Subject: Sample changer for our density meters

Hello,

We supply density meters and refractometers to quality labs. Their operators still feed samples one at a time, and they'd like to walk away. Please design a bench carousel sample changer for us. We expect to sell about 200 a year.

It takes 24 open 20 mL vials, 27.5 mm across and 57 to 61 mm high, with a mouth of 17 mm inside and 22 mm outside. Filled, they weigh 1 kg together. The rack must come off full, for loading elsewhere. Samples run from water to thick oils. Water must enter the meter's cell at no more than 1 mL/s, or it traps bubbles. Between samples the whole path is rinsed with two solvents (alcohols, acetone, toluene) and dried. Going from a sample to the rinse may take 15 s.

The meter stands on the changer. It weighs up to 20 kg, and its feet lie within 280 x 380 mm. With its plugs in, the changer may take 700 x 520 mm of bench. It works under a shelf, so nothing may rise above 520 mm, moving tubes included. One person should be able to carry it, so keep it under 25 kg.

Connections are given: 230 V through an IEC C14 inlet, RS-232 on a 15-pin D-sub, and flanged 2 x 3 mm tube with M6 fittings.

If something on its way down meets a hand or a forgotten cap, it may press with 20 N at most. Half a litre spilled into the machine must not reach bearings or electrics. We need a stop button, and IEC 61010-1 applies.

This is a middle-priced accessory. Cost matters, but not at the expense of a clean sample path. We have an ordinary instrument maker's works: sheet metal, machining, welding and electronics assembly, with moulders, casters, platers and printing bureaus close by.

Regards,
Product manager, laboratory instruments

## Design

## What the vials and the meter ask for

Vials of 27.5 mm get holes of 29. On a circle of radius 136, 24 places stand 2 × 136 × sin 7.5° = 35.5 mm apart, which leaves 6.5 mm of metal between holes. The disc is 310 across.

Three loads size the machine:
- the meter's 200 N on the deck
- the push that seals a vial while its sample is driven out
- an accidental touch, limited to 20 N

## Pushing the sample

A suction pump would be wetted by every sample. Dry air pressed into the vial leaves only needle, tube and fittings to clean. At 1 mL/s, water loses about 1.4 kPa in the needle (131 long, bore 1.4) and 2.5 kPa in a metre of 2 mm tube. So water needs only a few kPa and thick oil far more. A proportional valve and a pressure sensor meter the air; a relief valve opens at 80 kPa.

## Choices at the needle station

| Question | Chosen | Alternative, and why it loses |
|---|---|---|
| Vials | One ring of 24 | Rings of 16 and 8 shrink the disc to about 220, but the needle's stroke grows from 35 to about 72. The arm then bends about 3 times as far. |
| Rinse pot | Fixed, 27 mm outside the vial circle | A pot in the ring needs a 25th place, and a drain hose on a turning rack. |
| Table drive | Belt, 16 to 96 teeth | A direct stepper needs 15 / 1.8 = 8.33 steps a place; 6:1 makes it 50. |
| Lift | Tr8 x 2 screw | A belt on a 16-tooth pulley gives 0.36 N m / 7.6 mm = 47 N, where 61 N is needed, and it drops without current. |

The needle therefore has two slides: up and down by 105 mm, and forward by 35 from pot to vial.

## Sealing a vial without crushing a hand

A foam packing, 25 across, closes the vial's mouth round the needle. Behind it is a spring of 4.1 N/mm, preloaded by 11 mm. Before the foam gives, it presses with 4.1 × 13.5 = 55 N on a 57 mm vial, 4.1 × 17.5 = 72 N on a 61 mm one, and 4.1 × 16 = 66 N on the pot. The foam takes off a few newtons. Even 0.1 MPa under the whole 22 mm rim lifts with only 38 N. The pot's seat copies a vial's rim, 17 to 22.

That push is far above 20 N, so the carriage only lies on its nut. Carriage, arm and needle weigh about 1.16 kg, or 11 N. If the needle meets something, the nut runs on alone. After 1 mm its flag cuts a sensor, and the lift reverses. The needle would buckle at about 78 N. Only after 2 mm do the nut's screws draw the carriage down, as they must when the packing lands.

## Arm, guides and motors

- **Arm:** 8 mm, hardened and chromed, standing 71 mm out of its bush at the vial. 72 × 71 / 50 = 102 MPa. Free to tilt in its bushes, it bends up by about 0.4 mm.
- **Bronze bushes:** 72 × 110 / 33 = 240 N on the front one, or 2.5 MPa.
- **Ball bushes:** 72 N acts 105 mm ahead of the screw and 34 mm beside it, a lever of 110 mm. With the balls taken as 30 mm apart, each bush sees 72 × 110 / 30 / 2 = 132 N of its 431 N.
- **Lift:** 72 − 11 = 61 N needed; 100 N rated.
- **Reach:** it moves only with the needle raised, against friction; 60 N rated.
- **Table:** 1 kg at 136 mm, plus 2.5 kg taken at the rim, reaches 15°/s in 0.1 s with 0.21 N m; 1.2 N m rated.

## A table that doesn't sag

The rack is a 1.52 mm disc with a ring hung below it on six posts. The disc would bend under 72 N at its edge. Three acetal supports stand 0.5 mm below the ring, one exactly under the needle, and pass the push to the bed. Shims set their gap.

The pot's plate overhangs the nearest vial by up to 18 mm, so the rack can't rise straight off. It lifts 2.5 mm, clear of its centring, and slides forward. The drum below stays on the spindle.

## One datum, and a separate box for the meter

Table bearings, lift frame and tower stand on one 4.76 mm aluminium bed. It weighs 1.2 kg; in steel it would be 3.5 kg. The meter rests on a steel box beside it. Ribs leave the deck a clear span of 94 mm: 50 N per foot on a 100 mm strip gives 31 MPa.

## Keeping liquid where it belongs

The tray under the rack holds about 0.9 L. Its screws are sealed, its supports stand on welded studs, and a collar 0.2 mm higher than the rim guards the bearings under the drum's skirt. The slot that turns the rack would open partly inside that collar, so a plate welded under it makes it a closed pocket. The lid must be bedded on the hub, and the hub on the spindle, in sealing compound, which isn't in the model yet. Behind the tray, the drying jar's 4 mm hose passes the bed in an open 6 mm bush, so a collar 15 mm high is glued round it. Solvent joints in the tower lie over a gutter that drains at the back.

## Materials and processes at 200 a year

Nothing here repays a mould or a die.

| Pieces | Material | Process, and what it asks |
|---|---|---|
| Chassis, covers, tower, lift frame | Steel DC01, 1.21 to 2.28 | Laser, bend, powder coat; clinch nuts for most threads |
| Bed | Aluminium 5052, 4.76 | Laser, then drilled in a jig |
| Tray, disc, ring, drum | Stainless 304 | Laser or sawn tube, welded or screwed, polished |
| Housing, table hub | Aluminium 6061 | Turned, with the fits cut in one chucking |
| Carriage, crosshead, end blocks | Aluminium 6061 | Milled, with parallel bores in one set-up |
| Arm | 100Cr6 | Turned, hardened, ground, chromed |
| Needle, packing body, pot | Stainless 316 | Sawn or turned, brazed |
| Ring supports | Acetal | Turned |
| Face packing | Polyethylene foam | Cut; buttoned on without glue, as it wears |

Motors, belt, pulleys, bearings, guides, six solenoid valves, pump, 24 V supply and fittings are bought.

Several kinds of sheet piece are too large or limp to tumble. Their edges are broken with a hand-held brush deburrer before any bending.

## Leads, hoses, assembly and service

The carriage's leads are one ten-way flat cable, rolling at a radius of 28 mm behind the lift. Solvent runs in screwed PFA tube; only air and drain hoses are pushed over barbs.

The bed is built complete on the bench: spindle, motor, belt, lift, tower front and tray. It then drops into the chassis on six standoffs, and the earth leads of bed and tower go on a stud at the front. Covers follow, then drum, pot, needle and rack. The pot is centred on the lowered packing before its nuts are tightened. A hatch in the floor reaches the belt and its tightening screws.

## Check against the brief

| Target | Verdict |
|---|---|
| 24 vials, 57 to 61 high; rack comes off full | Met: 24 holes of 29 mm; the needle's float takes up 2.5 to 6.5 of its 8 mm; with the rack lifted by 2.5, a 61 mm vial reaches 107.5 above the bed, under the pot's plate at 111 |
| 700 x 520 mm | Met without the hood: 632 x 471 with plugs in, and about 660 wide over the hanging sample tube; cords run on behind and to the left, drain tubes behind |
| 520 mm high | Met without the hood: about 470, at the sample tube with the needle raised |
| 25 kg | Estimated at 17 kg without the hood; to be weighed with it |
| Meter of 20 kg | To be tested: 31 MPa in the deck, but the floor under the ribs has no foot for 426 mm. The meter's feet have room on the 300 x 408 deck, if they miss its screw heads: the buyer must tell us where they stand, or the screws be countersunk |
| Sample to rinse in 15 s | Met: (106 + 35 + 97) / 20 = 11.9 s at rated speed, with the nut's 2 mm of play at both depths |
| Touch of 20 N | 11 N on the way down, friction to be tested. Missed in the last millimetres, where the packing is expected to land and a finger gets the full spring. A clear hood over rack and needle must keep hands out, with a switch in the stop button's circuit; its shape has to be worked out within the bench and height limits, and it adds cost |
| Water at 1 mL/s, thick oils | To be tested |
| Solvents | To be tested: the sample path is 316, PTFE, PFA and FFKM, but toluene may swell the packing and the waste bottle's rubber stopper. A material for the drain hose is still to be chosen |
| 0.5 L spilled into the machine | Met over the tray with the rack on: about 0.9 L held on a level bench. With the rack off, to be tested by pouring: the pocket in the drum's lid keeps 0.3 mL and the hub's open bore 0.7 mL, over its joint to the spindle, which the compound must seal, and the rest of the half litre runs off the drum, 114 across, outside the collar of 76 and into the tray's 0.9 L. Missed beside and behind the tray: the bed has gaps of 0.5 mm along its edges, and the tower's cover stands 0.2 mm above it, round the table motor and two open bushes. Sealed edges for the bed and a seal along the tower's foot have to be worked out, and tested by pouring, together with the collar round the jar's hose |
| Given connections, stop button | Met: C14 inlet, 15-pin D-sub, M6 ports for 2 x 3 mm tube; the button cuts the 24 V drive rail |
| IEC 61010-1 | To be tested; rear panel, chassis and base cover have earth points. Paint parts bed and tower from them, so each has an earth lead to the chassis: the bed from a screw of its own, the tower from one in its sill. The paint is kept off under the terminals and under the heads of the tower's screws. The risk of solvent vapour at the tower's motors and valves has to be assessed |
| Middle price | Not costed: pieces, bought parts and hood need prices before release |

Still open before release:
- The disc reaches 73 mm past the tray at the right and 22 mm at the front, so a vial that leaks there wets the bench. The tray must grow to the disc's edge.
- Only the controller's firmware, which this design doesn't include, keeps table and reach still while the needle is down, and reverses the lift at a touch. A wired interlock from the lift's sensors has to be designed.
- The table has no brake; the motor's current holds it. After a stop it can be turned against a lowered needle, so it needs a brake or a detent.
- Nothing strips a vial from the needle, so vials must be open. A forgotten cap, once pierced, could lift its vial: a stripper must be added.

## Fingers and spills: not yet solved in the model

The model that follows still lacks the hood, and the seals at the drum's hub, the bed's edges and the tower's foot. Both hold up its release, as do the open points above.

design.py (build123d, millimetres) builds the pieces and their assembly, and ends with product, the parts list, where each made piece names the folder of its shop programs. Its other words: bodies: what moves as one, the first standing still; joins: how the copies of a body hold; joints: a tree, each at 0 in the pose drawn; stops: copies that meet at the end of a range; couples: gears, screws, belts and cables; followers: pushed along until they touch; springs: their two ends; cables: drawn only; order: each copy with the way it comes from, and how far; show: about six seconds of the product at work; carries: the load of its use; yearly: how many are made in a year; spec: the ratings, loads, sizes and flows of such a product; drives: what moves each axis; tools: tool points with their payload; unit: two parts of one bought reducer or screw; tolerances: datums, sizes and fits that matter, by piece. Part 1 of 5:

FILE: design.py
"""Carousel sample changer for a density meter: 24 vials, a needle on a lift, a rinse pot."""
import math
from functools import cache

from build123d import *


# ---------------------------------------------------------------- sizes
# Stock sheet and inside bend radii
SHIM, THIN, MEDIUM, THICK, PLATE, BED_T = 0.76, 1.21, 1.52, 2.28, 3.04, 4.76
BEND_R = {SHIM: 1, THIN: 1.5, MEDIUM: 2, THICK: 2.5}
LEAD_IN, PIN_GRIP, SOLDER_GAP, PILOT_PLAY = 0.4, 0.02, 0.1, 0.1
SEAM = 0.2  # gap where two sheet edges meet
RELIEF = 1.5  # slot beside a flange that ends inside its blank
EDGE_BREAK = 0.3  # on cut edges that a hand meets

# Metric threads
PITCH = {3: 0.5, 4: 0.7, 5: 0.8, 6: 1.0}
CLEAR = {3: 3.4, 4: 4.5, 5: 5.5, 6: 6.6, 10: 10.5}
SINK = {3: 6.72, 4: 8.96}  # head of ISO 10642
SMALL_HEAD, SMALL_HEAD_HOLE = 6, 4.2  # a countersunk M4 for thin sheet
CLINCH = {3: (4.2, 6.3, 1.5), 4: (5.4, 7.9, 2), 5: (6.4, 8.7, 2)}  # shank, body, height

# Base; the origin is its front left corner, on the bench
BASE_W, BASE_D, DECK_W, DECK_Z = 540, 408, 300, 105
FLOOR_Z, STANDOFF_L = 20, 40
FLOOR_TOP = FLOOR_Z + THIN
DECK_UNDER = DECK_Z - MEDIUM
BED_Z = FLOOR_TOP + STANDOFF_L + BED_T
PAN_FRONT, PAN_REAR, LIP, HEM = 4, 405, 22, 17  # ends of the floor; top and bottom flanges
FEET = [(x, y) for x in (57, BASE_W - 57) for y in (33, BASE_D - 33)]
EDGE = 10  # cover screws from the edge
LEFT_SCREWS = [(EDGE, BASE_D / 2), (15, BASE_D - EDGE)]
RIGHT_SCREWS = [(DECK_W - x, y) for x, y in LEFT_SCREWS]
BACK_SCREW = (DECK_W / 2, BASE_D - EDGE)
FRONT_HEM_SCREWS = [(x, EDGE + 1) for x in (13, 175, 235, DECK_W - HEM - 7, DECK_W + 7, 483)]
REAR_HEM_SCREWS = [(x, BASE_D - EDGE) for x in (57, 190, DECK_W - HEM - 7, DECK_W + 7, 483)]
RIB_X, RIB_Y, RIB_L, RIB_TOP = (118, 252), 206, 322, 40
RIB_SCREWS = [(x, y) for x in (-32, -10) for y in (-143, 143)]
RIB_WINDOW, RIB_WINDOW_PITCH = (80, 50), 100
RIB_NOTCH, ACCESS_HOLE = (-20, 92, 108), 10  # for a driver: over the supply's terminals, and under the screws in the bed
HARNESS_Y, HARNESS_Z, HARNESS_HOLE = 382, 42, 30

# Front
FLAP_X0, FLAP_X1, FLAP_Z0, FLAP_Z1, FLAP_GAP = 25.5, 148.5, 19, 81, 1.2
FLAP_X = (FLAP_X0 + FLAP_X1) / 2
EAR, EAR_PLAY, PIVOT_Y, PIVOT_D, PIVOT_HOLE = 14, 0.5, 8.5, 4, 4.2
PIVOT_Z = FLOOR_Z + PIVOT_Y - MEDIUM  # the open flap's tail lies against the floor
KEY_X0, KEY_X1, KEY_Y, KEY_TOP = FLAP_X0 - EAR_PLAY, FLAP_X1 + EAR_PLAY, 22, 85
KEYS, KEY_HOLE, LATCH_Z = [(FLAP_X + 25 * (k - 1.5), 49) for k in range(4)], 7.2, 71
PIVOT_SPAN = KEY_X1 - KEY_X0 + 2 * THIN + 0.6  # between the flap pin's retainers
LAMP_X, LAMP_Z, LAMP_PITCH, LAMP_COUNT, LAMP_HOLE = 223, 70, 11, 7, 5.4
LAMPS = [LAMP_PITCH * (k - (LAMP_COUNT - 1) / 2) for k in range(LAMP_COUNT)]
LAMP_BOARD, LAMP_ROW, LAMP_STUDS, LAMP_SPACER = (100, 30), -8, (-45, 45), 5
STOP_X, BLANK_X, BUTTON_Z, BUTTON_HOLE = 244.5, 203, 42, 16.2

# Electrics and air under the covers
BOARD_T, BOARD_R, BOARD_HOLE, BOARD_LIFT = 1.6, 2, 3.2, 8
CONTROLLER, CONTROLLER_AT = (90, 170), (166, 250)
CONTROLLER_HOLES = [(x, y) for x in (-40, 40) for y in (-80, 0, 80)]
SOCKETS = {  # reference, place on the controller, turn
    "supply": ("J1", -27, 77, 0), "stop": ("J2", -14, 77, 0), "pump": ("J3", 37, 11, 90),
    "table motor": ("J4", -37, 48, 90), "lift motor": ("J5", -37, 16, 90), "reach motor": ("J6", -37, -16, 90),
    **{f"valve {k + 1}": (f"J{7 + k}", 37, 66 - 11 * k, 90) for k in range(5)},
    **{name: (f"J{12 + k}", x, y, 90) for k, (name, x, y) in enumerate([
        ("index", 37, -13), ("origin", 37, -26), ("vial", 37, -39), ("reach", 37, -52),
        ("vial depth", 27, -39), ("pot depth", 27, -52), ("home", 27, -65)])},
    "lamps": ("J19", 8, -77, 0), "keys": ("J20", -14, -77, 0), "serial": ("J21", -37, -55, 90),
    "air valve": ("J23", 12, 33, 90), "pressure": ("J24", 12, 18, 90), "touch": ("J25", 27, -26, 90)}
SUPPLY, SUPPLY_AT, SUPPLY_PITCH = (129, 97, 30), (52, 250), (105, 77)
SUPPLY_SCREWS = [(SUPPLY_AT[0] + i * SUPPLY_PITCH[1] / 2, SUPPLY_AT[1] + j * SUPPLY_PITCH[0] / 2) for i in (-1, 1) for j in (-1, 1)]
EARTH_AT, PANEL_EARTH_AT, COVER_EARTH_AT, EARTH_BUSH = (100, 385), (16, 62), (172, 40), (4, 6, 8)
BED_EARTH_AT = (350, 25)  # a stud on the floor, and a tapped hole in the bed above it
INLET_AT, INLET_CUT, INLET_PITCH = (55, 61), (27.5, 47.5), 40  # IEC 60320 C14
DSUB_AT, DSUB_CUT, DSUB_PITCH = (165, 77), (27, 10), 33.3  # DA-15
VENTS = [(x0 + 8 * k, 63) for x0 in (92, 210) for k in range(6)]
PUMP_AT, PUMP_FOOT, PUMP_PITCH, PAD_T = (480, 332), (44, 56), 35, 3
PUMP_SCREWS = [(PUMP_AT[0] + k * PUMP_PITCH / 2, PUMP_AT[1]) for k in (-1, 1)]
# The air block's z runs along its two galleries: from the pump past the relief valve to the air valve, and back past the pressure sensor.
AIR_BLOCK, AIR_BLOCK_AT, GALLERY_X, GALLERY_D, AIR_PORTS_Z, AIR_TAP = (30, 18, 36), (473, 270), (-6, 6), 3, (14, 27), 6
AIR_BLOCK_TAPS, AIR_VALVE_HOLES = (12, 30), [(-11, -5), (11, 5)]
AIR_BLOCK_SCREWS = [(AIR_BLOCK_AT[0] + z, AIR_BLOCK_AT[1]) for z in AIR_BLOCK_TAPS]

# From here on, heights count from the top of the bed plate.
# Needle station and table
NEEDLE_X, POT_Y, REACH = 382, 263, 35
PLACES, PLACE_R, PLACE_D, STATION_ANGLE = 24, 136, 29, 134
TABLE_X = NEEDLE_X - PLACE_R * math.cos(math.radians(STATION_ANGLE))
TABLE_Y = POT_Y - REACH - PLACE_R * math.sin(math.radians(STATION_ANGLE))
DISC_D, DISC_TOP, RING_D, RING_BORE = 310, 90, 302, 236
DISC_UNDER = DISC_TOP - MEDIUM
POSTS, POST_R, POST_D, POST_L, POST_TAP = 6, 124.5, 7, 44.5, 8
POST_TURN = 180 / PLACES  # posts stand between two places
RING_UNDER = DISC_UNDER - POST_L - THICK
HANDLE_SPAN, HANDLE_H, HANDLE_BAR, HANDLE_R, HANDLE_TAP = 72, 30, (7, 14, 3), 11, 10
DRUM_D, DRUM_WALL, DRUM_L = 114.3, 1.5, 82.5
LID_D, LID_PROUD = DRUM_D - 2 * DRUM_WALL - 0.4, 1  # the lid stands above its weld, and is faced after welding
CENTRE_D, CENTRE_UP, CENTRE_GRIP, CENTRE_FIT = 8, 5, 0.04, 0.06
CENTRE_LAND, CENTRE_CONE, CENTRE_TIP = 1.5, 1, 10  # the centre pin's end in the hub's bore
BUSH_D, BUSH_L, BUSH_SPIGOT, BUSH_SLOT = 10, CENTRE_LAND + CENTRE_CONE, (6, 1.3), 13  # the lifted rack slides over the lid on pin and bush
HUB_D, HUB_L, HUB_BOSS, HUB_SCREW_R, HUB_SET, HUB_TAP, HUB_MOUTH = 40, 25, (18, 2.8), 16, 9, 7, 0.3
HUB_Z = DISC_UNDER - PLATE - HUB_L

# Spindle and its drive
SHAFT_D, BEARING_D, BEARING_W, BEARING_SPAN = 12, 28, 8, 35  # 6001
SHAFT_PRESS, SHAFT_SLIP, SHAFT_RELIEF = SHAFT_D + 0.01, SHAFT_D - 0.02, SHAFT_D - 0.1  # in the bearings; in pulley and hubs; between the bearings
LOW_BEARING = -2.5
TOP_BEARING = LOW_BEARING + BEARING_SPAN
SPINDLE_END, SPINDLE_TOP, SPINDLE_COLLAR, SPACER_BORE, FLAT_DEPTH, FLAT_L = -41, DISC_UNDER - 6, 16, 12.2, 0.5, 10
HOUSING_D, HOUSING_TOP, HOUSING_FLANGE, HOUSING_FLANGE_T, HOUSING_SCREW_R = 38, 45, 60, 5, 24.5
SPIGOT_D, SPIGOT_L, HOUSING_LIP = 36, 4.5, 24
BORE_GROOVE, SHAFT_GROOVE = (29.4, 1.3), (11.5, 1.1)  # diameter and width, for DIN 472 28 x 1.2 and DIN 471 12 x 1
BELT_PITCH, BELT_W, BELT_TEETH, BIG_TEETH, SMALL_TEETH, BELT_ANGLE = 3, 9, 204, 96, 16, 110  # HTD 3M
PULLEY_TOP, PULLEY_HUB_L, PULLEY_FLANGE_T, PULLEY_FACE = -6, 7, 1.2, 10.3
PULLEY_Z = PULLEY_TOP - PULLEY_HUB_L - 2 * PULLEY_FLANGE_T - PULLEY_FACE
BELT_Z = PULLEY_TOP - PULLEY_FLANGE_T - PULLEY_FACE / 2
BIG_R, SMALL_R = (teeth * BELT_PITCH / (2 * math.pi) for teeth in (BIG_TEETH, SMALL_TEETH))
BELT_SPAN = 200
for _ in range(9):  # the centre distance that the belt's length gives
    BELT_SLANT = math.asin((BIG_R - SMALL_R) / BELT_SPAN)
    BELT_SPAN = (BELT_TEETH * BELT_PITCH - BIG_R * (math.pi + 2 * BELT_SLANT) - SMALL_R * (math.pi - 2 * BELT_SLANT)) / (2 * math.cos(BELT_SLANT))
MOTOR_X = TABLE_X + BELT_SPAN * math.cos(math.radians(BELT_ANGLE))
MOTOR_Y = TABLE_Y + BELT_SPAN * math.sin(math.radians(BELT_ANGLE))
MOTOR_S, MOTOR_P, MOTOR_PILOT, BELT_TAKE_UP = 42.3, 31, 22, 5  # NEMA 17
MOTOR_HOLES = [(i * MOTOR_P / 2, j * MOTOR_P / 2) for i in (-1, 1) for j in (-1, 1)]
SLIT_R, SLIT_W, SLIT_DEPTH, ORIGIN_TAB, ORIGIN_ANGLE = 56, 2, 5, 4.5, 22.5
SLIT_HUB_L, SLIT_FLANGE, SLIT_FLANGE_T, SLIT_PILOT, SLIT_PLAY, SLIT_SET = 14, 50, 3, 20, 0.15, 5.5
SLIT_PIN, SLIT_PIN_R, SLIT_PIN_ANGLE, SLIT_SCREW_ANGLES = (3, 6), 21, 180, (70, 270)  # uneven, so that the disc fits one way
SLIT_HUB_Z, SLIT_Z = PULLEY_Z - SLIT_HUB_L, PULLEY_Z - SLIT_FLANGE_T - SHIM
SENSOR_PITCH, SENSOR_H, SENSOR_BEAM, SENSOR_FOOT = 19, 15, 12, 3
INDEX_WALL = -SLIT_R - 10
INDEX_X = (0, round((-INDEX_WALL - SENSOR_BEAM) * math.tan(math.radians(ORIGIN_ANGLE))))
INDEX_Z, INDEX_TRIM = SLIT_Z + SHIM / 2, 3  # the bracket slides until a gauge vial stands under the needle
INDEX_SCREWS = [(x, INDEX_WALL - 12) for x in INDEX_X]
HATCH_AT, HATCH_W, HATCH_LAP = ((TABLE_X + MOTOR_X) / 2, (TABLE_Y + MOTOR_Y) / 2), 98, 10
PULLEY_OPENING, MOTOR_OPENING = (125, 70), 56  # in the floor, over the hatch
HATCH_HOLES = [(i * 85, j * 42.5) for i in (-1, 1) for j in (-1, 1)]

# Bed and tray
STANDOFFS = [(318, 30), (528, 62), (318, 190), (526, 250), (344, 325), (526, 378)]
HARNESS_AT, TUBES_AT, TUBES_HOLE, JAR_HOLE, JAR_COLLAR = (350, HARNESS_Y), (445, 355), 20, 8, (15, 1.5, 15)
TRAY_X0, TRAY_X1, TRAY_Y0, TRAY_Y1, TRAY_H = 304, 558, -3, 291, 15
TRAY_SCREWS, SEAL = [(365, 107), (429, 70), (317, 225), (525, 232)], (9, 4.6, 1)
COLLAR_D, COLLAR_WALL, COLLAR_L = 76, 1.5, 14
SUPPORTS, SUPPORT_D, SUPPORT_L, SUPPORT_TAP = [(338, 116), (529, 22), (NEEDLE_X, POT_Y - REACH)], 36, 38, 14
STUD_L, STUD_RECESS = 12, (7, 2)  # the supports stand on weld studs, so that the tray has no holes there
# Each support stands on shim rings of 0.1 to 1, picked with a feeler gauge so that the rack's ring clears it by 0.3 to 0.5.
SUPPORT_SHIM, SHIM_COUNT = (14, 8, 1), 2  # the pack may be 0 to 4 thick
DRIP_Z, DRIP_GROOVE = 22, (34.8, 1.1)
PILLAR_AT, PILLAR_S, PILLAR_L, KNOB_Z, PILLAR_TAP = (329, 257), 14, 44, 29, 12
VIAL_SENSOR_AT, VIAL_BRACKET_TOP, VIAL_BRACKET_REACH = (351, 238), 89, 20

# Tower
TOWER_X0, TOWER_X1, TOWER_Y, TOWER_H = 301, 461, 292, 305
TOWER_UNDER, TOWER_LIP = TOWER_H - MEDIUM, 18
SLOT_W, SLOT_Z0, SLOT_Z1 = 10, 132, 267
TOP_SCREWS = [(x, y) for x in (TOWER_X0 + 11, TOWER_X1 - 11) for y in (315, 375)]
SIDE_SCREWS = [(TOWER_Y + 11, z) for z in (60, 200)]
SILL_SCREWS = [(x, TOWER_Y + 11) for x in (322, 444)]
SILL_NOTCH, FRAME_NOTCH = (378, 412, 303), (345, 44)  # the table motor slides through its whole take-up
TUBE_X0, TUBE_X1, TUBE_FOOT, TUBE_STEP, TUBE_OUT, TUBE_TOP = 325, 346, 254, 293, 55, 342
TUBE_SCREWS, TUBE_CLIP, TUBE_EYE = [(333, 260), (333, 280)], (340, 309), (340, 334)
DRAIN_X0, DRAIN_X1, DRAIN_Z0, DRAIN_Z1, DRAIN_OUT, DRAIN_FOOT = 308, 343, 196, 241, 24, 12
DRAIN_AT = (325, (DRAIN_Z0 + DRAIN_Z1) / 2)
DRAIN_HOLES = [(i * x, z) for i in (-1, 1) for x, z in ((9, -13.5), (7.5, 0), (9, 13.5))]
DRAIN_SCREWS = [(DRAIN_X1 + 7.5, DRAIN_AT[1] + z) for z in (-9, 9)]
HOSE_CLIP, AIR_CLIPS, AIR_HOLE, AIR_SLOT, LEAD_HOLE = (349.5, 150), [(447.5, 143), (447.5, 159.5)], (438, 123), (8, 4.5), 12
LEAD_HOLES = [(316, DRAIN_AT[1]), (331, 25)]  # for the drain valve and the vial sensor
JAR_AT, JAR_D, JAR_H, JAR_FILL, SHELF_Z, SHELF_W = (515, 350), 66, 115, (22, 39), 82, 76
SHELF_SCREWS = [(JAR_AT[1] + y, SHELF_Z - 18) for y in (-22, 22)]
STOPPER_AT, STOPPER_LEAN, STOPPER = (303, 245, 178), -12, (38, 28, 24)

# Rinse pot
POT_PLATE_Z, POT_PLATE = 114, (356, 410, 245, 290)
POT_SHELF = POT_PLATE_Z - PLATE
POT_D, POT_RIM, POT_RIM_T, POT_L, POT_SEAT = 25, 33, 1, 15, 112
POT_HEAD, POT_HEAD_L, POT_SEAT_D = 31, 4.5, 28.6
POT_FUNNEL, POT_FUNNEL_ANGLE, POT_BORE = 17, 118, 5
POT_LIP, POT_LIP_H = 22, 1  # a rim like a vial's, 17 to 22, so that the packing seals on the same ring on both
POT_BRACKET_X, POT_BRACKET_Z, POT_BRACKET_OUT = (352, 416), 88, 20
POT_WALL_SCREWS, POT_PLATE_SCREWS, GUIDE_POST = [(359, 96), (409, 96)], [(362, 278), (404, 278)], (362, 253)
DRAIN_PIPE, PIPE_SOCKET = (6, 0.5, 58), 5

# Lift; x counts from the needle, and a carriage's z from the arm's axis
ARM_Z, LIFT_DOWN, LIFT_UP = 163, 15, 90
FRAME_X0, FRAME_X1, FRAME_Y0, FRAME_Y1, FRAME_H, FRAME_FOOT = -74, 46, 312, BASE_D - THIN, 294, 20
FRAME_SCREWS = [(FRAME_X0 + 11, 324), (FRAME_X0 + 11, 385), (FRAME_X1 - 11, 372), (FRAME_X1 - 11, 385)]
FRAME_TIES = [(0, 30), (0, 230)]  # the tower's cover is screwed to the frame, so that pot and needle keep their places
ROD_D, ROD_L, RODS, LEAD_AT = 8, 240, [(-32, 311), (32, 311)], (-34, 333)
BLOCK_T, BLOCK_Y0, BLOCK_Y1, BLOCK_SCREWS, BLOCK_TAP, LOW_BLOCK = 12, 301, 357, (321, 345), 9, 50.5
TOP_BLOCK = LOW_BLOCK + ROD_L - BLOCK_T
STOP_SLEEVE, STOP_WASHER, WASHER_GRIP = (12, 1.8, 60), (14, 3), 0.2
BALL_BUSH_D, BALL_BUSH_L, BOND_GAP = 15, 45, 0.03
BALL_BUSH_SEAT = BALL_BUSH_D + BOND_GAP  # the bushes are set in retaining compound, which leaves their play as it is
CARRIAGE_X0, CARRIAGE_X1, CARRIAGE_Y0 = -57, 43, 299
CARRIAGE_Y1, CARRIAGE_Z = CARRIAGE_Y0 + BALL_BUSH_L, BALL_BUSH_L / 2
NUT_FLANGE, NUT_FLANGE_T, NUT_BARREL, NUT_BORE, NUT_SCREW_R, SCREW_LEAD = 22, 3.5, 10.2, 10.5, 8, 2
# The carriage only lies on the lift nut, by its weight of 11 N. If the needle meets anything, the nut runs on alone and its flag cuts the
# touch sensor after 1; after NUT_DROP its screws' heads draw the carriage down, to press the packing. The needle would buckle at 78 N.
NUT_DROP, NUT_POCKET, LEAD_BORE, SPACER_D, SPACER_WALL, SPACER_HOLE = 2, 11, 9, 4, 0.4, 4.2
HEAD_NOTCH, TOUCH_AT = (7, 5), (-51, 322)  # the screws' heads lie in the notch
SPACER_L = BALL_BUSH_L - HEAD_NOTCH[1] + NUT_DROP
ARM_BUSH, ARM_BUSH_L, BUSH_GRIP = 12, 12, 0.03  # one at each end of the carriage
GUIDE_X, GUIDE_D, GUIDE_L, GUIDE_SLOT, GUIDE_DEPTH = -49, 6, 60, 6.06, 12  # the pin runs in an open slot, and only keeps the arm from turning
REACH_Z, PLATE_SCREWS, CARRIAGE_TAP = -44, [(-16, -15), (16, -15)], 7
FLAG_Z, FLAG_H, FLAG_TIP = 14, 8, -67
FLAG_SCREWS = [(-52, FLAG_Z), (-44, FLAG_Z)]
REACH_SENSOR_X, HOME_PIN, HOME_PIN_IN = 32, (4, 30), 8
# The lift's travel at which the flag's leading edge cuts each beam; home stays cut up to the top stop.
LIFT_SENSORS = {"vial depth": -14, "pot depth": -5, "home": 87}
BEAMS = [FLAG_Z + travel + math.copysign(FLAG_H / 2, travel) for travel in LIFT_SENSORS.values()]
# A high-flex flat cable of 10 ways rises on the frame's back wall, is folded over, and rolls between that wall and the motor plate's ear at R28.
FLAT_W, FLAT_T, FLAT_X, FLAT_LANE, FLAT_FOLD = 12.7, 1, 24, 11, 185  # its two lanes lie either side of the clips' screws
RISER_CLIPS, LOOP_CLIP, EAR_CLIP, EAR_H, TOUCH_CLIP = (70, 110, 150), 165, -38, 20, (-43, -13.5)
HEAD_Y, HEAD_T, HEAD_HALF, HEAD_LEG, HEAD_DROP = 388, 8, 10, 14, 58
BUFFER_L = HEAD_Y - REACH - CARRIAGE_Y1

# Valves on the frame's right wall, over a gutter that leads drips out at the back
VALVES, VALVE_S, VALVE_L, VALVE_HEAD = [(333, 232), (377, 232), (377, 145), (333, 145)], 26, 30, 18
MANIFOLD_AT, MANIFOLD_L, MANIFOLD_H = (355, 170), 18, 24
VALVE_HOLES, MANIFOLD_HOLES = [(-8, 12), (8, 12)], [(-5, 10), (5, 10)]
GUTTER_AT, GUTTER_FALL, GUTTER_L, GUTTER_SPOUT, GUTTER_W, GUTTER_RIM = (403.5, 28), 2, 106, 12, 24, 12
GUTTER_WALL, GUTTER_H, GUTTER_SCREWS = 38, 92, [(-28, 20), (-28, 58)]
OUTLET_AT, HOSE_TAIL = (GUTTER_W / 2, 4.5), (8, 6, 20)
PORTS = [(VALVE_S / 2, 44 + 19 * k) for k in range(3)]  # air to the bottles, first solvent, second solvent
VENT_PORT = (VALVE_S / 2, 25)

# Needle unit
ARM_D, ARM_FIT, ARM_Y0, ARM_FLAT = 8, 0.05, POT_Y + 6.5, 6  # its chrome adds 0.02
ARM_L = HEAD_Y + HEAD_T - ARM_Y0
HOLDER_S, HOLDER_FRONT, HOLDER_BACK, HOLDER_CLAMP = 16, -8, 16, 11
HOLDER_BOSS, HOLDER_BOSS_H = 15, 4
HOLDER_TOP = ARM_Z + HOLDER_S / 2 + HOLDER_BOSS_H
SPRING_CUP, SPRING_CUP_L = 11, 10
PACKING_D, PACKING_T, PACKING_HOLE, BUTTON_D, BUTTON_T = 25, 2, 6, 7.2, 1  # it covers a vial's mouth of 17 up to 4 off centre
BODY_Z, BODY_FLANGE_T, BODY_D, BODY_SHOULDER, BODY_NECK, BODY_L = POT_SEAT + PACKING_T, 2, 18, 5.5, 10, 16
ANNULUS, ANNULUS_L, SIDE_ANGLE, SIDE_Z, SIDE_PIPE_AT = 3.5, 6.5, 35, 3.5, 3.5
SIDE_SPIGOT, SIDE_NECK, SIDE_HEAD, SIDE_L = (3, 5.5), (5, 8), 8, 17.5  # diameters, and where they end
SIDE_PORT_DEPTH = 8  # the head holds an M6 port for the flanged tube
GLAND_THREAD, GLAND_DEPTH, SQUEEZED, NOSE_D, NOSE_L, NEEDLE_FIT = 6.5, 8, 0.8, 4, 3, 2.1
SPANNER, SPANNER_L = 8, 4
SET_COLLAR_D, SET_COLLAR_L, COLLAR_FLATS, SPRING_GUIDE, GUIDE_BORE, FLOAT, WASHER_T = 11, 4, 10, 7, 5.1, 8, 1
# 4.1 N/mm: 53 N on a vial of 57, 69 N on one of 61, 65 N on the pot. 1 bar lifts with 31 N, and leaves 0.14 MPa or more on the rim.
SPRING_D, SPRING_WIRE, SPRING_COILS, SPRING_FREE = 10.5, 1.4, 11, 41
SPRING_Z = BODY_Z + BODY_L + SET_COLLAR_L
SPRING_L = ARM_Z - HOLDER_S / 2 + SPRING_CUP_L - WASHER_T - SPRING_Z
JOINT_Z, JOINT_D, JOINT_L, PORT_DEPTH, PORT_RUN_OUT = HOLDER_TOP + 5, 10, 25, 12, 2  # M6 port
SLEEVE_D, SLEEVE_FIT, SLEEVE_THREADS = 5, 0.04, (10, 7.5)
CLIP_GROOVE = (4, 0.75)  # for DIN 6799 4
SLEEVE_Z = BODY_Z + BODY_L - GLAND_DEPTH + SQUEEZED
SLEEVE_L = JOINT_Z + GLAND_DEPTH - SQUEEZED - SLEEVE_Z
NEEDLE_D, NEEDLE_WALL, NEEDLE_L, NEEDLE_TIP, NEEDLE_BEVEL = 2, 0.3, 131, 60, 45

# Bought parts
HEADS = {"pan": {3: (5.6, 2.4), 4: (8, 3.1), 5: (9.5, 3.7)}, "cap": {3: (5.5, 3), 4: (7, 4)}}  # across, high
KEY_AF = {3: 2.5, 4: 3, 5: 4}  # of a cap screw
MOTOR_L, REACH_MOTOR_L, MOTOR_CAP, MOTOR_TAP, MOTOR_SHAFT, MOTOR_SHAFT_L = 40, 34, 8, 4.5, 5, 24
MOTOR_SOCKET, SOCKET_UP, PLUG_OUT = (16, 4, 5), 5.5, 3  # wide, deep, high; its middle from the motor's back
LEAD_D, LIFT_SCREW_L, REACH_SCREW_L, NUT_L, NUT_STUB = 8, 210, 56, 15, 1.5
BELT_BACK, BELT_LAND, BELT_TOOTH = 0.8, 0.38, [(0.35, 1.15), (0.65, 0.94), (0.88, 0.55), (1.1, 0)]
GROOVE_DEPTH, GROOVE_MOUTH, GROOVE_FLOOR, GROOVE_R, BIG_HUB, SMALL_HUB = 1.28, 2, 1.84, 0.88, 32, 13
INNER_RING = 17.1
SUPPLY_TAP, SUPPLY_STEP, TERMINAL_PITCH, TERMINAL_Z = 3.5, 17, 9.5, 19.5
TERMINALS = {name: TERMINAL_PITCH * k - 40.75 for k, name in enumerate(["+24 V", "0 V", "spare +", "spare 0", "earth", "neutral", "live"])}
INLET_T, INLET_DEPTH, INLET_PINS_AT, INLET_SWITCH_AT, TAB_L, PLUG_L = 3, 24, -13.5, 14, 8, 38
INLET_PINS = {"live": (-7, INLET_PINS_AT - 2), "neutral": (7, INLET_PINS_AT - 2), "earth": (0, INLET_PINS_AT + 2)}
DSUB_BACK, JACK_POST, HOOD_L = 10, 5, 38
STOP_BEZEL, STOP_CAP, STOP_DEPTH, BLANK = (24, 19, 5), (20, 15, 7), 30, (21, 18, 1)
LATCH_NOSE, LATCH_THREAD, PLUNGER_D, PLUNGER_L, KEY_BACK = 6, 12, 6.5, 16, 19
PUMP_FOOT_T, PUMP_AXIS, PUMP_PORT = 5, 15, 6.5
TUBE_D, TUBE_BORE, HOSE_D, HOSE_BORE, BARB_L = 3, 2, 4, 2.5, 8  # PFA tube with flanged ends; soft hose, on barbs
COIL, PORT_PITCH, PORT_L, TUBE_NUT = (24, 35), 9, 6, (8, 9)  # flat-bottom M6 ports
UNION_HEAD, UNION_L, VENT_HEAD = 6, 12, (17, 12)
AIR_STUB, AIR_HEX, RELIEF_VALVE, PRESSURE_SENSOR, AIR_VALVE, AIR_VALVE_FLANGE = 4, (8, 3), (9, 15), (11, 15), (16, 26), 3
DRAIN_VALVE, DRAIN_IN, DRAIN_WASTE, DRAIN_TAP = (28, 20.5, 38), (9, 12), (-8, 10), 8
CLIP_T, CLIP_W, CLIP_REACH, CLIP_LEGS, FLAT_CLIP_T = 1.2, 10, 8, 2.6, 3
VIAL_SENSOR, VIAL_SENSOR_THREAD = (7, 15), 7
FITTING, SIDE_FITTING, FITTING_NOSE = (9, 26, PORT_DEPTH), (8, 10, SIDE_PORT_DEPTH), 3
STOPPER_VENT, STOPPER_VENT_AT = (4, -26, 8), (0, 9)  # it lets the air out of the waste bottle
STOPPER_PIPE, WASTE_SLEEVE = (6, -34, 26), [(0, 14, 7), (0, 24, 13), (2, 40, 20), (6, 58, 18), (10, 71, 12)]  # sections: x, z, across
JAR_WALL, NIPPLE_L, FOOT_SEAT, STUD_FLANGE, RING_T, LOCK_T, NUT_T = 2, 9, 4.2, 1, 0.75, 0.9, 3.2


def polar(r, degrees):
    return r * math.cos(math.radians(degrees)), r * math.sin(math.radians(degrees))


# Hole patterns that two pieces share
DECK_RIB_SCREWS = [(RIB_X[1] + x, RIB_Y + y) for x, y in RIB_SCREWS]
DECK_SCREWS = [*LEFT_SCREWS, BACK_SCREW, *RIGHT_SCREWS, *DECK_RIB_SCREWS]
CONTROLLER_POSTS = [(CONTROLLER_AT[0] + x, CONTROLLER_AT[1] + y) for x, y in CONTROLLER_HOLES]
INLET_SCREWS = [(INLET_AT[0] + k * INLET_PITCH / 2, INLET_AT[1]) for k in (-1, 1)]
DSUB_SCREWS = [(DSUB_AT[0] + k * DSUB_PITCH / 2, DSUB_AT[1]) for k in (-1, 1)]
HOUSING_HOLES = [polar(HOUSING_SCREW_R, 45 + 90 * k) for k in range(4)]
HOUSING_SCREWS = [(TABLE_X + x, TABLE_Y + y) for x, y in HOUSING_HOLES]
INDEX_TAPS = [(TABLE_X + x, TABLE_Y + y) for x, y in INDEX_SCREWS]
BED_TAPS = HOUSING_SCREWS + TRAY_SCREWS + INDEX_TAPS + [BED_EARTH_AT]
TABLE_MOTOR_SCREWS = [(MOTOR_X + x, MOTOR_Y + y) for x, y in (polar(MOTOR_P / math.sqrt(2), BELT_ANGLE + 45 + 90 * k) for k in range(4))]
HATCH_SCREWS = [tuple(map(sum, zip(HATCH_AT, polar(u, BELT_ANGLE), polar(v, BELT_ANGLE + 90)))) for u, v in HATCH_HOLES]
INDEX_NUTS = [(x, INDEX_Z + k * SENSOR_PITCH / 2) for x in INDEX_X for k in (-1, 1)]
SLIT_SCREWS, SLIT_PIN_AT = [polar(SLIT_PIN_R, angle) for angle in SLIT_SCREW_ANGLES], polar(SLIT_PIN_R, SLIT_PIN_ANGLE)
SPINDLE_FLATS = (SLIT_HUB_Z + SLIT_SET, PULLEY_Z + PULLEY_HUB_L / 2 + 1, HUB_Z + HUB_SET)
HUB_HOLES = [polar(HUB_SCREW_R, angle) for angle in (70, 180, 300)]  # uneven, so that the drum fits one way
POST_SPOTS = [polar(POST_R, POST_TURN + 360 / POSTS * k) for k in range(POSTS)]
HANDLE_FEET = [(0, -HANDLE_SPAN / 2), (0, HANDLE_SPAN / 2)]
FACE_X0, FACE_X1 = TOWER_X0 + THIN, TOWER_X1 - THIN
FACE_M3, FACE_M4 = TUBE_SCREWS + DRAIN_SCREWS, [*POT_WALL_SCREWS, HOSE_CLIP, *AIR_CLIPS]
DRAIN_VALVE_SCREWS = [(DRAIN_AT[0] + x, DRAIN_AT[1] + z) for x, z in DRAIN_HOLES]
FRAME_FEET = [(NEEDLE_X + x, y) for x, y in FRAME_SCREWS]
FRAME_BLOCK_SCREWS = [(y, z + BLOCK_T / 2) for z in (LOW_BLOCK, TOP_BLOCK) for y in BLOCK_SCREWS]
FLAG_Y = CARRIAGE_Y1 + SHIM / 2
LIFT_SENSOR_NUTS = [(FLAG_Y + k * SENSOR_PITCH / 2, ARM_Z + z) for z in BEAMS for k in (-1, 1)]
VALVE_NUTS = [(y + u, z + v) for (y, z), holes in [*((valve, VALVE_HOLES) for valve in VALVES), (MANIFOLD_AT, MANIFOLD_HOLES)] for u, v in holes]
GUTTER_NUTS = [tuple(map(sum, zip(GUTTER_AT, polar(y, -GUTTER_FALL), polar(z, 90 - GUTTER_FALL)))) for y, z in GUTTER_SCREWS]
TIE_SCREWS = [(NEEDLE_X + x, z) for x, z in FRAME_TIES]
LIFT_MOTOR_HOLES = [(LEAD_AT[0] + x, LEAD_AT[1] + y) for x, y in MOTOR_HOLES]
LIFT_NUT_HOLES = [(LEAD_AT[0], LEAD_AT[1] + k * NUT_SCREW_R) for k in (-1, 1)]
TOUCH_FLAG_HOLES = [(LEAD_AT[0] + k * NUT_SCREW_R, LEAD_AT[1]) for k in (-1, 1)]
TOUCH_TAPS = [(TOUCH_AT[0], TOUCH_AT[1] + k * SENSOR_PITCH / 2) for k in (-1, 1)]
FLAT_TAPS = [(FLAT_X, z) for z in (*RISER_CLIPS, LOOP_CLIP)]
REACH_MOTOR_HOLES = [(x, REACH_Z + z) for x, z in MOTOR_HOLES]
REACH_NUT_HOLES = [(0, REACH_Z + k * NUT_SCREW_R) for k in (-1, 1)]
REACH_SENSOR_TAPS = [(REACH_SENSOR_X, k * SENSOR_PITCH / 2) for k in (-1, 1)]
ARM_FLATS = (POT_Y + HOLDER_CLAMP - ARM_Y0, ARM_L - HEAD_T / 2)
CROSSHEAD = [(CARRIAGE_X0, HEAD_HALF, 3), (CARRIAGE_X0, -HEAD_HALF, 3), (-HEAD_LEG, -HEAD_HALF, 6),
             (-HEAD_LEG, -HEAD_DROP, 3), (HEAD_LEG, -HEAD_DROP, 3), (HEAD_LEG, HEAD_HALF, 3)]
HOLDER = [(-HOLDER_S / 2, HOLDER_BACK), (-HOLDER_S / 2, HOLDER_FRONT + 2), (2 - HOLDER_S / 2, HOLDER_FRONT),
          (HOLDER_S / 2 - 2, HOLDER_FRONT), (HOLDER_S / 2, HOLDER_FRONT + 2), (HOLDER_S / 2, HOLDER_BACK)]
SIDE_PORT = Location((0, 0, SIDE_Z), (0, 90 - SIDE_ANGLE, 0))

# ---------------------------------------------------------------- modelling aids
UP = (Align.CENTER, Align.CENTER, Align.MIN)
WAY = {"x": (1, 0, 0), "y": (0, 1, 0), "z": (0, 0, 1), "-x": (-1, 0, 0), "-y": (0, -1, 0), "-z": (0, 0, -1)}
CUT = Mode.SUBTRACT


def at(x, y, z, way="z", x_way=None):
    """A place whose own z points along way."""
    x_way = x_way or ("y" if "x" in way else "x")
    return Location(Plane((x, y, z), x_dir=WAY[x_way], z_dir=WAY[way]))


def prism(sketch, axis, start, end, mode=Mode.ADD):
    """Extrudes a sketch along an axis; the sketch's x and y are the two other axes, in their order."""
    plane = {"x": Plane.YZ.offset(start), "y": Plane.XZ.offset(-start), "z": Plane.XY.offset(start)}[axis]
    extrude(plane * sketch, amount=end - start, dir=WAY[axis], mode=mode)


def slab(x0, x1, y0, y1, z0, z1, mode=Mode.ADD):
    with Locations((x0, y0, z0)):
        Box(x1 - x0, y1 - y0, z1 - z0, align=Align.MIN, mode=mode)


def barrel(d, z0, z1, mode=Mode.ADD):
    with Locations((0, 0, z0)):
        Cylinder(d / 2, z1 - z0, align=UP, mode=mode)


def ease(part, size, *rims):
    """Chamfers the round edges named by (diameter, z)."""
    rounds = part.edges().filter_by(GeomType.CIRCLE)
    chamfer([e for e in rounds if any(abs(2 * e.radius - d) + abs(e.arc_center.Z - z) < 1e-3 for d, z in rims)], size)


def outline(*corners):
    """A polygon; a corner with a third number is rounded to that radius."""
    with BuildSketch() as shape:
        Polygon(*[c[:2] for c in corners], align=None)
        for u, v, r in (c for c in corners if len(c) == 3 and c[2]):
            fillet(shape.vertices().sort_by_distance((u, v, 0))[0], r)
    return shape.sketch


def panel(u0, u1, v0, v1, r=0):
    return outline((u0, v0, r), (u1, v0, r), (u1, v1, r), (u0, v1, r))


def windows(spots, w, h, r):
    with BuildSketch() as shape:
        with Locations(*spots):
            RectangleRounded(w, h, r)
    return shape.sketch


def slots(spots, length, w, turn=90):
    with BuildSketch() as shape:
        with Locations(*spots):
            SlotOverall(length, w, rotation=turn)
    return shape.sketch


def rounds(spots, d):
    with BuildSketch() as shape:
        with Locations(*spots):
            Circle(d / 2)
    return shape.sketch


def pierce(axis, start, end, spots, d):
    prism(rounds(spots, d), axis, start, end, CUT)


def strip(t, *points):
    """The section of a sheet with square bends: points run along one skin, and the metal lies to their left."""
    ways = [(Vector(b) - Vector(a)).normalized() for a, b in zip(points, points[1:])]
    near, far = [], []
    for point, before, after in zip(points, [None, *ways], [*ways, None]):
        inward = sum((Vector(-w.Y, w.X) for w in (before, after) if w is not None), Vector()) * t
        radii = (0, 0) if before is None or after is None else (BEND_R[t] + t, BEND_R[t])[::round(before.cross(after).Z)]
        near.append((*point, radii[0]))
        far.append((point[0] + inward.X, point[1] + inward.Y, radii[1]))
    return outline(*near, *far[::-1])


def bend(t):
    """How far a bend reaches from the outer corner."""
    return BEND_R[t] + t


def break_edges(part, t, size):
    """Chamfers a sheet's outline and openings on both skins, but not the holes for screws and clinch nuts. Size 0 leaves it as the laser cuts it."""
    if size:
        cut = part.faces().filter_by(lambda face: 2 * face.area < t * face.outer_wire().length)
        skins = set((part.faces() - cut).edges())
        chamfer([e for e in cut.edges() if e in skins and not (e.is_closed and round(2 * e.radius) < ACCESS_HOLE)], size)


def tap(places, d, depth):
    """Blind tapped holes, drilled three pitches deeper than their thread."""
    with Locations(*places):
        barrel(d, -depth, 0, CUT)
        barrel(d - PITCH[d], -depth - 3 * PITCH[d], 0, CUT)


def sink(places, d, depth, small=False):
    hole, head = (SMALL_HEAD_HOLE, SMALL_HEAD) if small else (CLEAR[d], SINK[d])
    with Locations(*places):
        CounterSinkHole(hole / 2, head / 2, depth, counter_sink_angle=90)


def neck(d, z, groove):
    """A groove round a shaft, from z upward."""
    barrel(d, z, z + groove[1], CUT)
    barrel(groove[0], z, z + groove[1])


def pipe(d, wall, length):
    with BuildPart() as part:
        barrel(d, 0, length)
        barrel(d - 2 * wall, 0, length, CUT)
    return part.part


# ---------------------------------------------------------------- base
def make_chassis(edge=EDGE_BREAK):
    front, rear = MEDIUM + SEAM, BASE_D - THIN - SEAM
    with BuildPart() as part:
        prism(strip(THIN, (LIP, DECK_UNDER), (0, DECK_UNDER), (0, FLOOR_Z), (BASE_W, FLOOR_Z), (BASE_W, BED_Z)), "y", PAN_FRONT, PAN_REAR)
        slab(0, THIN, front, rear, FLOOR_Z + 4, DECK_UNDER - 4)  # the walls reach on to the covers
        slab(BASE_W - THIN, BASE_W, front, rear, FLOOR_Z + 4, BED_Z)
        swing, tongue = KEY_Y - 2, PIVOT_Y + 4.5  # room for the flap's ears, and its stop
        prism(outline((KEY_X0, 0), (KEY_X1, 0), (KEY_X1, swing, 1), (KEY_X1 - 12, swing, 1), (KEY_X1 - 12, tongue, 1),
                      (KEY_X0 + 12, tongue, 1), (KEY_X0 + 12, swing, 1), (KEY_X0, swing, 1)), "z", FLOOR_Z, FLOOR_TOP, CUT)
        for spots, d in ((FEET, CLINCH[5][0]), (FRONT_HEM_SCREWS + REAR_HEM_SCREWS + HATCH_SCREWS, CLINCH[4][0]), (STANDOFFS, CLEAR[4]),
                         (SUPPLY_SCREWS + PUMP_SCREWS + AIR_BLOCK_SCREWS, CLEAR[3]), (CONTROLLER_POSTS, CLINCH[3][0]), ([EARTH_AT, BED_EARTH_AT], 4),
                         (FRAME_FEET + SILL_SCREWS + INDEX_TAPS, ACCESS_HOLE)):
            pierce("z", FLOOR_Z, FLOOR_TOP, spots, d)
        dx, dy = polar((PULLEY_OPENING[0] - PULLEY_OPENING[1]) / 2, BELT_ANGLE)
        prism(slots([(TABLE_X + dx, TABLE_Y + dy)], *PULLEY_OPENING, BELT_ANGLE), "z", FLOOR_Z, FLOOR_TOP, CUT)
        pierce("z", FLOOR_Z, FLOOR_TOP, [(MOTOR_X, MOTOR_Y)], MOTOR_OPENING)
        pierce("z", DECK_UNDER - THIN, DECK_UNDER, LEFT_SCREWS, CLINCH[4][0])
        break_edges(part, THIN, edge)
    return part.part


def make_belt_hatch(edge=EDGE_BREAK):
    """It opens the way to the slit disc, both pulleys and the screws that tighten the belt."""
    with BuildPart() as part:
        prism(slots([(0, 0)], BELT_SPAN + PULLEY_OPENING[1] + 2 * HATCH_LAP, HATCH_W, 0), "z", 0, THIN)
        pierce("z", 0, THIN, HATCH_HOLES, CLEAR[4] + 0.5)
        break_edges(part, THIN, edge)
    return part.part


def make_partition():
    with BuildPart() as part:
        prism(strip(THIN, (DECK_W - HEM, FLOOR_TOP), (DECK_W, FLOOR_TOP), (DECK_W, DECK_UNDER), (DECK_W - LIP, DECK_UNDER)), "y", PAN_FRONT, PAN_REAR)
        slab(DECK_W - THIN, DECK_W, MEDIUM + SEAM, BASE_D - THIN - SEAM, FLOOR_TOP + 4, DECK_UNDER - 4)
        pierce("x", DECK_W - THIN, DECK_W, [(HARNESS_Y, HARNESS_Z)], HARNESS_HOLE)
        pierce("z", DECK_UNDER - THIN, DECK_UNDER, RIGHT_SCREWS, CLINCH[4][0])
    return part.part


def make_deck_rib():
    height = DECK_UNDER - FLOOR_TOP
    with BuildPart() as part:
        prism(strip(THIN, (-HEM, 0), (0, 0), (0, height), (-RIB_TOP, height)), "y", -RIB_L / 2, RIB_L / 2)
        prism(windows([(k * RIB_WINDOW_PITCH, height / 2) for k in (-1, 0, 1)], *RIB_WINDOW, 10), "x", -THIN, 0, CUT)
        pierce("z", height - THIN, height, RIB_SCREWS, CLINCH[4][0])
        prism(panel(-RIB_TOP - 5, *RIB_NOTCH, 3), "z", height - THIN, height, CUT)
    return part.part


def make_key_box():
    left, right, back = KEY_X0 - THIN, KEY_X1 + THIN, KEY_Y + THIN
    foot, heel = (KEY_X0 + 6, KEY_X1 - 6), FEET[0][1] + 11  # the foot doubles the floor behind the flap's opening
    with BuildPart() as part:
        prism(strip(THIN, (right, MEDIUM + 1), (right, back), (left, back), (left, MEDIUM + 1)), "z", FLOOR_TOP, KEY_TOP)
        slab(foot[0] - RELIEF, foot[1] + RELIEF, KEY_Y, back, FLOOR_TOP, FLOOR_TOP + bend(THIN) + 1, CUT)
        prism(strip(THIN, (KEY_Y, FLOOR_TOP + 10), (KEY_Y, FLOOR_TOP), (heel, FLOOR_TOP)), "x", *foot)
        pierce("z", FLOOR_TOP, FLOOR_TOP + THIN, FEET[:1], CLEAR[10])
        pierce("x", left, right, [(PIVOT_Y, PIVOT_Z)], PIVOT_HOLE)
        pierce("y", KEY_Y, back, KEYS, KEY_HOLE)
        pierce("y", KEY_Y, back, [(FLAP_X, LATCH_Z)], CLEAR[10])
    return part.part


def make_flap():
    with BuildPart() as part:
        prism(strip(MEDIUM, (FLAP_X0, EAR), (FLAP_X0, 0), (FLAP_X1, 0), (FLAP_X1, EAR)), "z", FLAP_Z0, FLAP_Z1)
        pierce("x", FLAP_X0, FLAP_X1, [(PIVOT_Y, PIVOT_Z)], PIVOT_HOLE)
    return part.part


def make_flap_pin():
    end = PIVOT_SPAN / 2 + 4
    with BuildPart() as part:
        barrel(PIVOT_D, -end, end)
        ease(part, 0.3, (PIVOT_D, -end), (PIVOT_D, end))
    return part.part


def make_base_cover(edge=EDGE_BREAK):
    skirt = FLOOR_Z - MEDIUM
    with BuildPart() as part:
        prism(strip(MEDIUM, (BASE_D, DECK_Z), (0, DECK_Z), (0, skirt), (HEM, skirt)), "x", 0, DECK_W)
        prism(strip(MEDIUM, (0, BED_Z - SEAM), (0, skirt), (HEM, skirt)), "x", DECK_W, BASE_W)
        prism(panel(FLAP_X0 - FLAP_GAP, FLAP_X1 + FLAP_GAP, 0, FLAP_Z1 + FLAP_GAP, 1), "y", 0, HEM, CUT)
        pierce("y", 0, MEDIUM, [(LAMP_X + x, LAMP_Z) for x in LAMPS], LAMP_HOLE)
        pierce("y", 0, MEDIUM, [(STOP_X, BUTTON_Z), (BLANK_X, BUTTON_Z)], BUTTON_HOLE)
        pierce("z", DECK_UNDER, DECK_Z, DECK_SCREWS, CLEAR[4] + 0.5)
        pierce("z", skirt, FLOOR_Z, FRONT_HEM_SCREWS, CLEAR[4] + 0.5)
        break_edges(part, MEDIUM, edge)
    return part.part

def make_rear_panel(edge=EDGE_BREAK):
    skirt, inner, shoulder = FLOOR_Z - THIN, BASE_D - THIN, DECK_UNDER - bend(THIN) - 1
    with BuildPart() as part:
        prism(strip(THIN, (BASE_D - HEM, skirt), (BASE_D, skirt), (BASE_D, BED_Z)), "x", 0, BASE_W)
        slab(0, DECK_W, inner, BASE_D, BED_Z, DECK_UNDER - SEAM)
        slab(LIP + 2 - RELIEF, DECK_W - LIP - 2 + RELIEF, inner, BASE_D, shoulder, DECK_UNDER, CUT)
        prism(strip(THIN, (BASE_D, shoulder), (BASE_D, DECK_UNDER), (BASE_D - HEM, DECK_UNDER)), "x", LIP + 2, DECK_W - LIP - 2)
        for sketch in (windows([INLET_AT], *INLET_CUT, 1.5), windows([DSUB_AT], *DSUB_CUT, 2), slots(VENTS, 40, 3),
                       rounds(INLET_SCREWS, CLINCH[3][0]), rounds(DSUB_SCREWS, CLEAR[3]), rounds([PANEL_EARTH_AT], 4)):
            prism(sketch, "y", inner, BASE_D, CUT)
        pierce("z", DECK_UNDER - THIN, DECK_UNDER, [BACK_SCREW], CLINCH[4][0])
        pierce("z", skirt, FLOOR_Z, REAR_HEM_SCREWS, CLEAR[4] + 0.5)
        break_edges(part, THIN, edge)
    return part.part


def make_pump_pad():
    with BuildPart() as part:
        prism(windows([(0, 0)], *PUMP_FOOT, 4), "z", 0, PAD_T)
        pierce("z", 0, PAD_T, [(-PUMP_PITCH / 2, 0), (PUMP_PITCH / 2, 0)], CLEAR[4])
    return part.part


def make_air_block():
    w, high, length = AIR_BLOCK
    with BuildPart() as part:
        Box(w, high, length, align=UP)
        pierce("z", 0, length, [(x, 0) for x in GALLERY_X], GALLERY_D)
        tap([at(x, 0, 0, "-z") for x in GALLERY_X], 5, AIR_TAP)
        tap([at(x, high / 2, z, "y") for x, z in zip(GALLERY_X, AIR_PORTS_Z)], 5, AIR_TAP + 1)
        tap([at(0, -high / 2, z, "-y") for z in AIR_BLOCK_TAPS] + [at(x, y, length) for x, y in AIR_VALVE_HOLES], 3, AIR_TAP)
    return part.part


def make_controller():
    with BuildPart() as part:
        prism(windows([(0, 0)], *CONTROLLER, BOARD_R), "z", 0, BOARD_T)
        pierce("z", 0, BOARD_T, CONTROLLER_HOLES, BOARD_HOLE)
    return part.part


def make_lamp_board():
    with BuildPart() as part:
        prism(windows([(0, 0)], *LAMP_BOARD, BOARD_R), "z", 0, BOARD_T)
        pierce("z", 0, BOARD_T, [(x, 0) for x in LAMP_STUDS], BOARD_HOLE)
        pierce("z", 0, BOARD_T, [(x + k * 1.27, LAMP_ROW) for x in LAMPS for k in (-1, 1)], 0.9)
    return part.part


# ---------------------------------------------------------------- bed, tray and table drive
def make_bed_plate(edge=EDGE_BREAK):
    with BuildPart() as part:
        prism(panel(DECK_W + 0.5, BASE_W - THIN - 0.5, MEDIUM + 0.5, BASE_D - THIN - 0.5, 2), "z", -BED_T, 0)
        for spots, d in (([(TABLE_X, TABLE_Y)], SPIGOT_D + 0.3), ([HARNESS_AT], HARNESS_HOLE), ([TUBES_AT], TUBES_HOLE), ([JAR_AT], JAR_HOLE),
                         (SILL_SCREWS + FRAME_FEET, CLEAR[4]), ([PILLAR_AT], SEAL[0] + 2), (BED_TAPS, 4)):
            pierce("z", -BED_T, 0, spots, d)
        prism(slots([(MOTOR_X, MOTOR_Y)], MOTOR_PILOT + 0.5 + BELT_TAKE_UP, MOTOR_PILOT + 0.5, BELT_ANGLE), "z", -BED_T, 0, CUT)
        prism(slots(TABLE_MOTOR_SCREWS, CLEAR[3] + BELT_TAKE_UP, CLEAR[3], BELT_ANGLE), "z", -BED_T, 0, CUT)
        break_edges(part, BED_T, edge)
        sink([at(x, y, 0) for x, y in STANDOFFS], 4, BED_T)
    return part.part


def make_tray(edge=EDGE_BREAK):
    """A channel, whose ends are closed by the two sides."""
    with BuildPart() as part:
        prism(strip(THIN, (TRAY_Y0, TRAY_H), (TRAY_Y0, 0), (TRAY_Y1, 0), (TRAY_Y1, TRAY_H)), "x", TRAY_X0 + THIN, TRAY_X1 - THIN)
        pierce("z", 0, THIN, [(TABLE_X, TABLE_Y)], COLLAR_D - 2 * COLLAR_WALL)
        pierce("z", 0, THIN, TRAY_SCREWS + [PILLAR_AT], CLEAR[4])
        break_edges(part, THIN, edge)
    return part.part


def make_tray_side(edge=EDGE_BREAK):
    with BuildPart() as part:
        prism(outline((TRAY_Y0, 0, bend(THIN)), (TRAY_Y1, 0, bend(THIN)), (TRAY_Y1, TRAY_H), (TRAY_Y0, TRAY_H)), "x", 0, THIN)
        break_edges(part, THIN, edge)
    return part.part


def make_tray_collar():
    return pipe(COLLAR_D, COLLAR_WALL, COLLAR_L)


def make_jar_collar():
    """Glued on the bed round the jar's hose, it keeps a spill out of the bush."""
    return pipe(*JAR_COLLAR)


def make_ring_support():
    with BuildPart() as part:
        barrel(SUPPORT_D, 0, SUPPORT_L)
        ease(part, 1, (SUPPORT_D, SUPPORT_L), (SUPPORT_D, 0))
        neck(SUPPORT_D, DRIP_Z, DRIP_GROOVE)
        tap([at(0, 0, 0, "-z")], 4, SUPPORT_TAP)
        barrel(STUD_RECESS[0], 0, STUD_RECESS[1], CUT)
    return part.part


def make_bearing_housing():
    clip = TOP_BEARING + BEARING_W
    with BuildPart() as part:
        barrel(SPIGOT_D, -SPIGOT_L, 0)
        barrel(HOUSING_FLANGE, 0, HOUSING_FLANGE_T)
        barrel(HOUSING_D, HOUSING_FLANGE_T, HOUSING_TOP)
        barrel(HOUSING_LIP, -SPIGOT_L, LOW_BEARING, CUT)
        barrel(BEARING_D, LOW_BEARING, HOUSING_TOP, CUT)
        barrel(BORE_GROOVE[0], clip, clip + BORE_GROOVE[1], CUT)
        ease(part, 0.5, (SPIGOT_D, -SPIGOT_L), (HOUSING_D, HOUSING_TOP), (BEARING_D, HOUSING_TOP), (HOUSING_FLANGE, HOUSING_FLANGE_T))
        pierce("z", 0, HOUSING_FLANGE_T, HOUSING_HOLES, CLEAR[4])
    return part.part


def make_bearing_spacer():
    """It stands between the outer rings, and is faced together with the inner spacer."""
    length, d = BEARING_SPAN - BEARING_W, BEARING_D - 0.2
    with BuildPart() as part:
        barrel(d, 0, length)
        barrel(HOUSING_LIP, 0, length, CUT)
        ease(part, 0.3, (d, 0), (d, length))
    return part.part


def make_inner_spacer():
    length = BEARING_SPAN - BEARING_W
    with BuildPart() as part:
        barrel(SPINDLE_COLLAR, 0, length)
        barrel(SPACER_BORE, 0, length, CUT)
        ease(part, 0.3, (SPINDLE_COLLAR, 0), (SPINDLE_COLLAR, length))
    return part.part


def make_spindle():
    collar = TOP_BEARING + BEARING_W
    with BuildPart() as part:
        barrel(SHAFT_SLIP, SPINDLE_END, LOW_BEARING)
        barrel(SHAFT_RELIEF, LOW_BEARING, collar)
        for z in (LOW_BEARING, TOP_BEARING):
            barrel(SHAFT_PRESS, z, z + BEARING_W)
        barrel(SPINDLE_COLLAR, collar, HUB_Z)
        barrel(SHAFT_SLIP, HUB_Z, SPINDLE_TOP)
        ease(part, 0.5, (SHAFT_SLIP, SPINDLE_END), (SHAFT_SLIP, SPINDLE_TOP))
        neck(SHAFT_D, LOW_BEARING - SHAFT_GROOVE[1], SHAFT_GROOVE)
        for z in SPINDLE_FLATS:
            slab(SHAFT_D / 2 - FLAT_DEPTH, SHAFT_D, -SHAFT_D, SHAFT_D, z - FLAT_L / 2, z + FLAT_L / 2, CUT)
    return part.part


def make_table_hub():
    """Its boss centres the drum, and the top of its bore the rack."""
    boss, top = HUB_BOSS[0], HUB_L + HUB_BOSS[1]
    with BuildPart() as part:
        barrel(HUB_D, 0, HUB_L)
        barrel(boss, HUB_L, top)
        barrel(SHAFT_D, 0, top, CUT)
        ease(part, 0.5, (HUB_D, 0), (HUB_D, HUB_L), (boss, top))
        ease(part, HUB_MOUTH, (SHAFT_D, 0), (SHAFT_D, top))
        pierce("x", 0, HUB_D, [(0, HUB_SET)], 5)
        tap([at(x, y, HUB_L) for x, y in HUB_HOLES], 3, HUB_TAP)
    return part.part


def make_slit_hub():
    """It stays on the spindle when the disc is taken off to change the belt."""
    pilot, under = SLIT_PILOT - SLIT_PLAY, SLIT_HUB_L - SLIT_FLANGE_T
    with BuildPart() as part:
        barrel(pilot, 0, under)
        barrel(SLIT_FLANGE, under, SLIT_HUB_L)
        barrel(SHAFT_D, 0, SLIT_HUB_L, CUT)
        ease(part, 0.5, (pilot, 0), (SLIT_FLANGE, SLIT_HUB_L))
        pierce("x", 0, pilot, [(0, SLIT_SET)], 4)
        pierce("z", under, SLIT_HUB_L, SLIT_SCREWS, 3)
        pierce("z", under, SLIT_HUB_L, [SLIT_PIN_AT], SLIT_PIN[0] - PIN_GRIP)
    return part.part


def make_slit_disc():
    beam = -90 - STATION_ANGLE  # where the index sensor stands, from the spindle's flats
    with BuildPart() as part:
        with BuildSketch():
            Circle(SLIT_R)
            with PolarLocations(SLIT_R, PLACES, beam):
                Rectangle(2 * SLIT_DEPTH, SLIT_W, mode=CUT)
            with PolarLocations(SLIT_R, 1, beam + ORIGIN_ANGLE):
                Rectangle(2 * ORIGIN_TAB, 2 * SLIT_W)
        extrude(amount=SHIM)
        barrel(SLIT_PILOT, 0, SHIM, CUT)
        pierce("z", 0, SHIM, SLIT_SCREWS, CLEAR[3] + 0.2)
        prism(slots([SLIT_PIN_AT], SLIT_PIN[0] + 2, SLIT_PIN[0] + SLIT_PLAY, SLIT_PIN_ANGLE), "z", 0, SHIM, CUT)
    return part.part
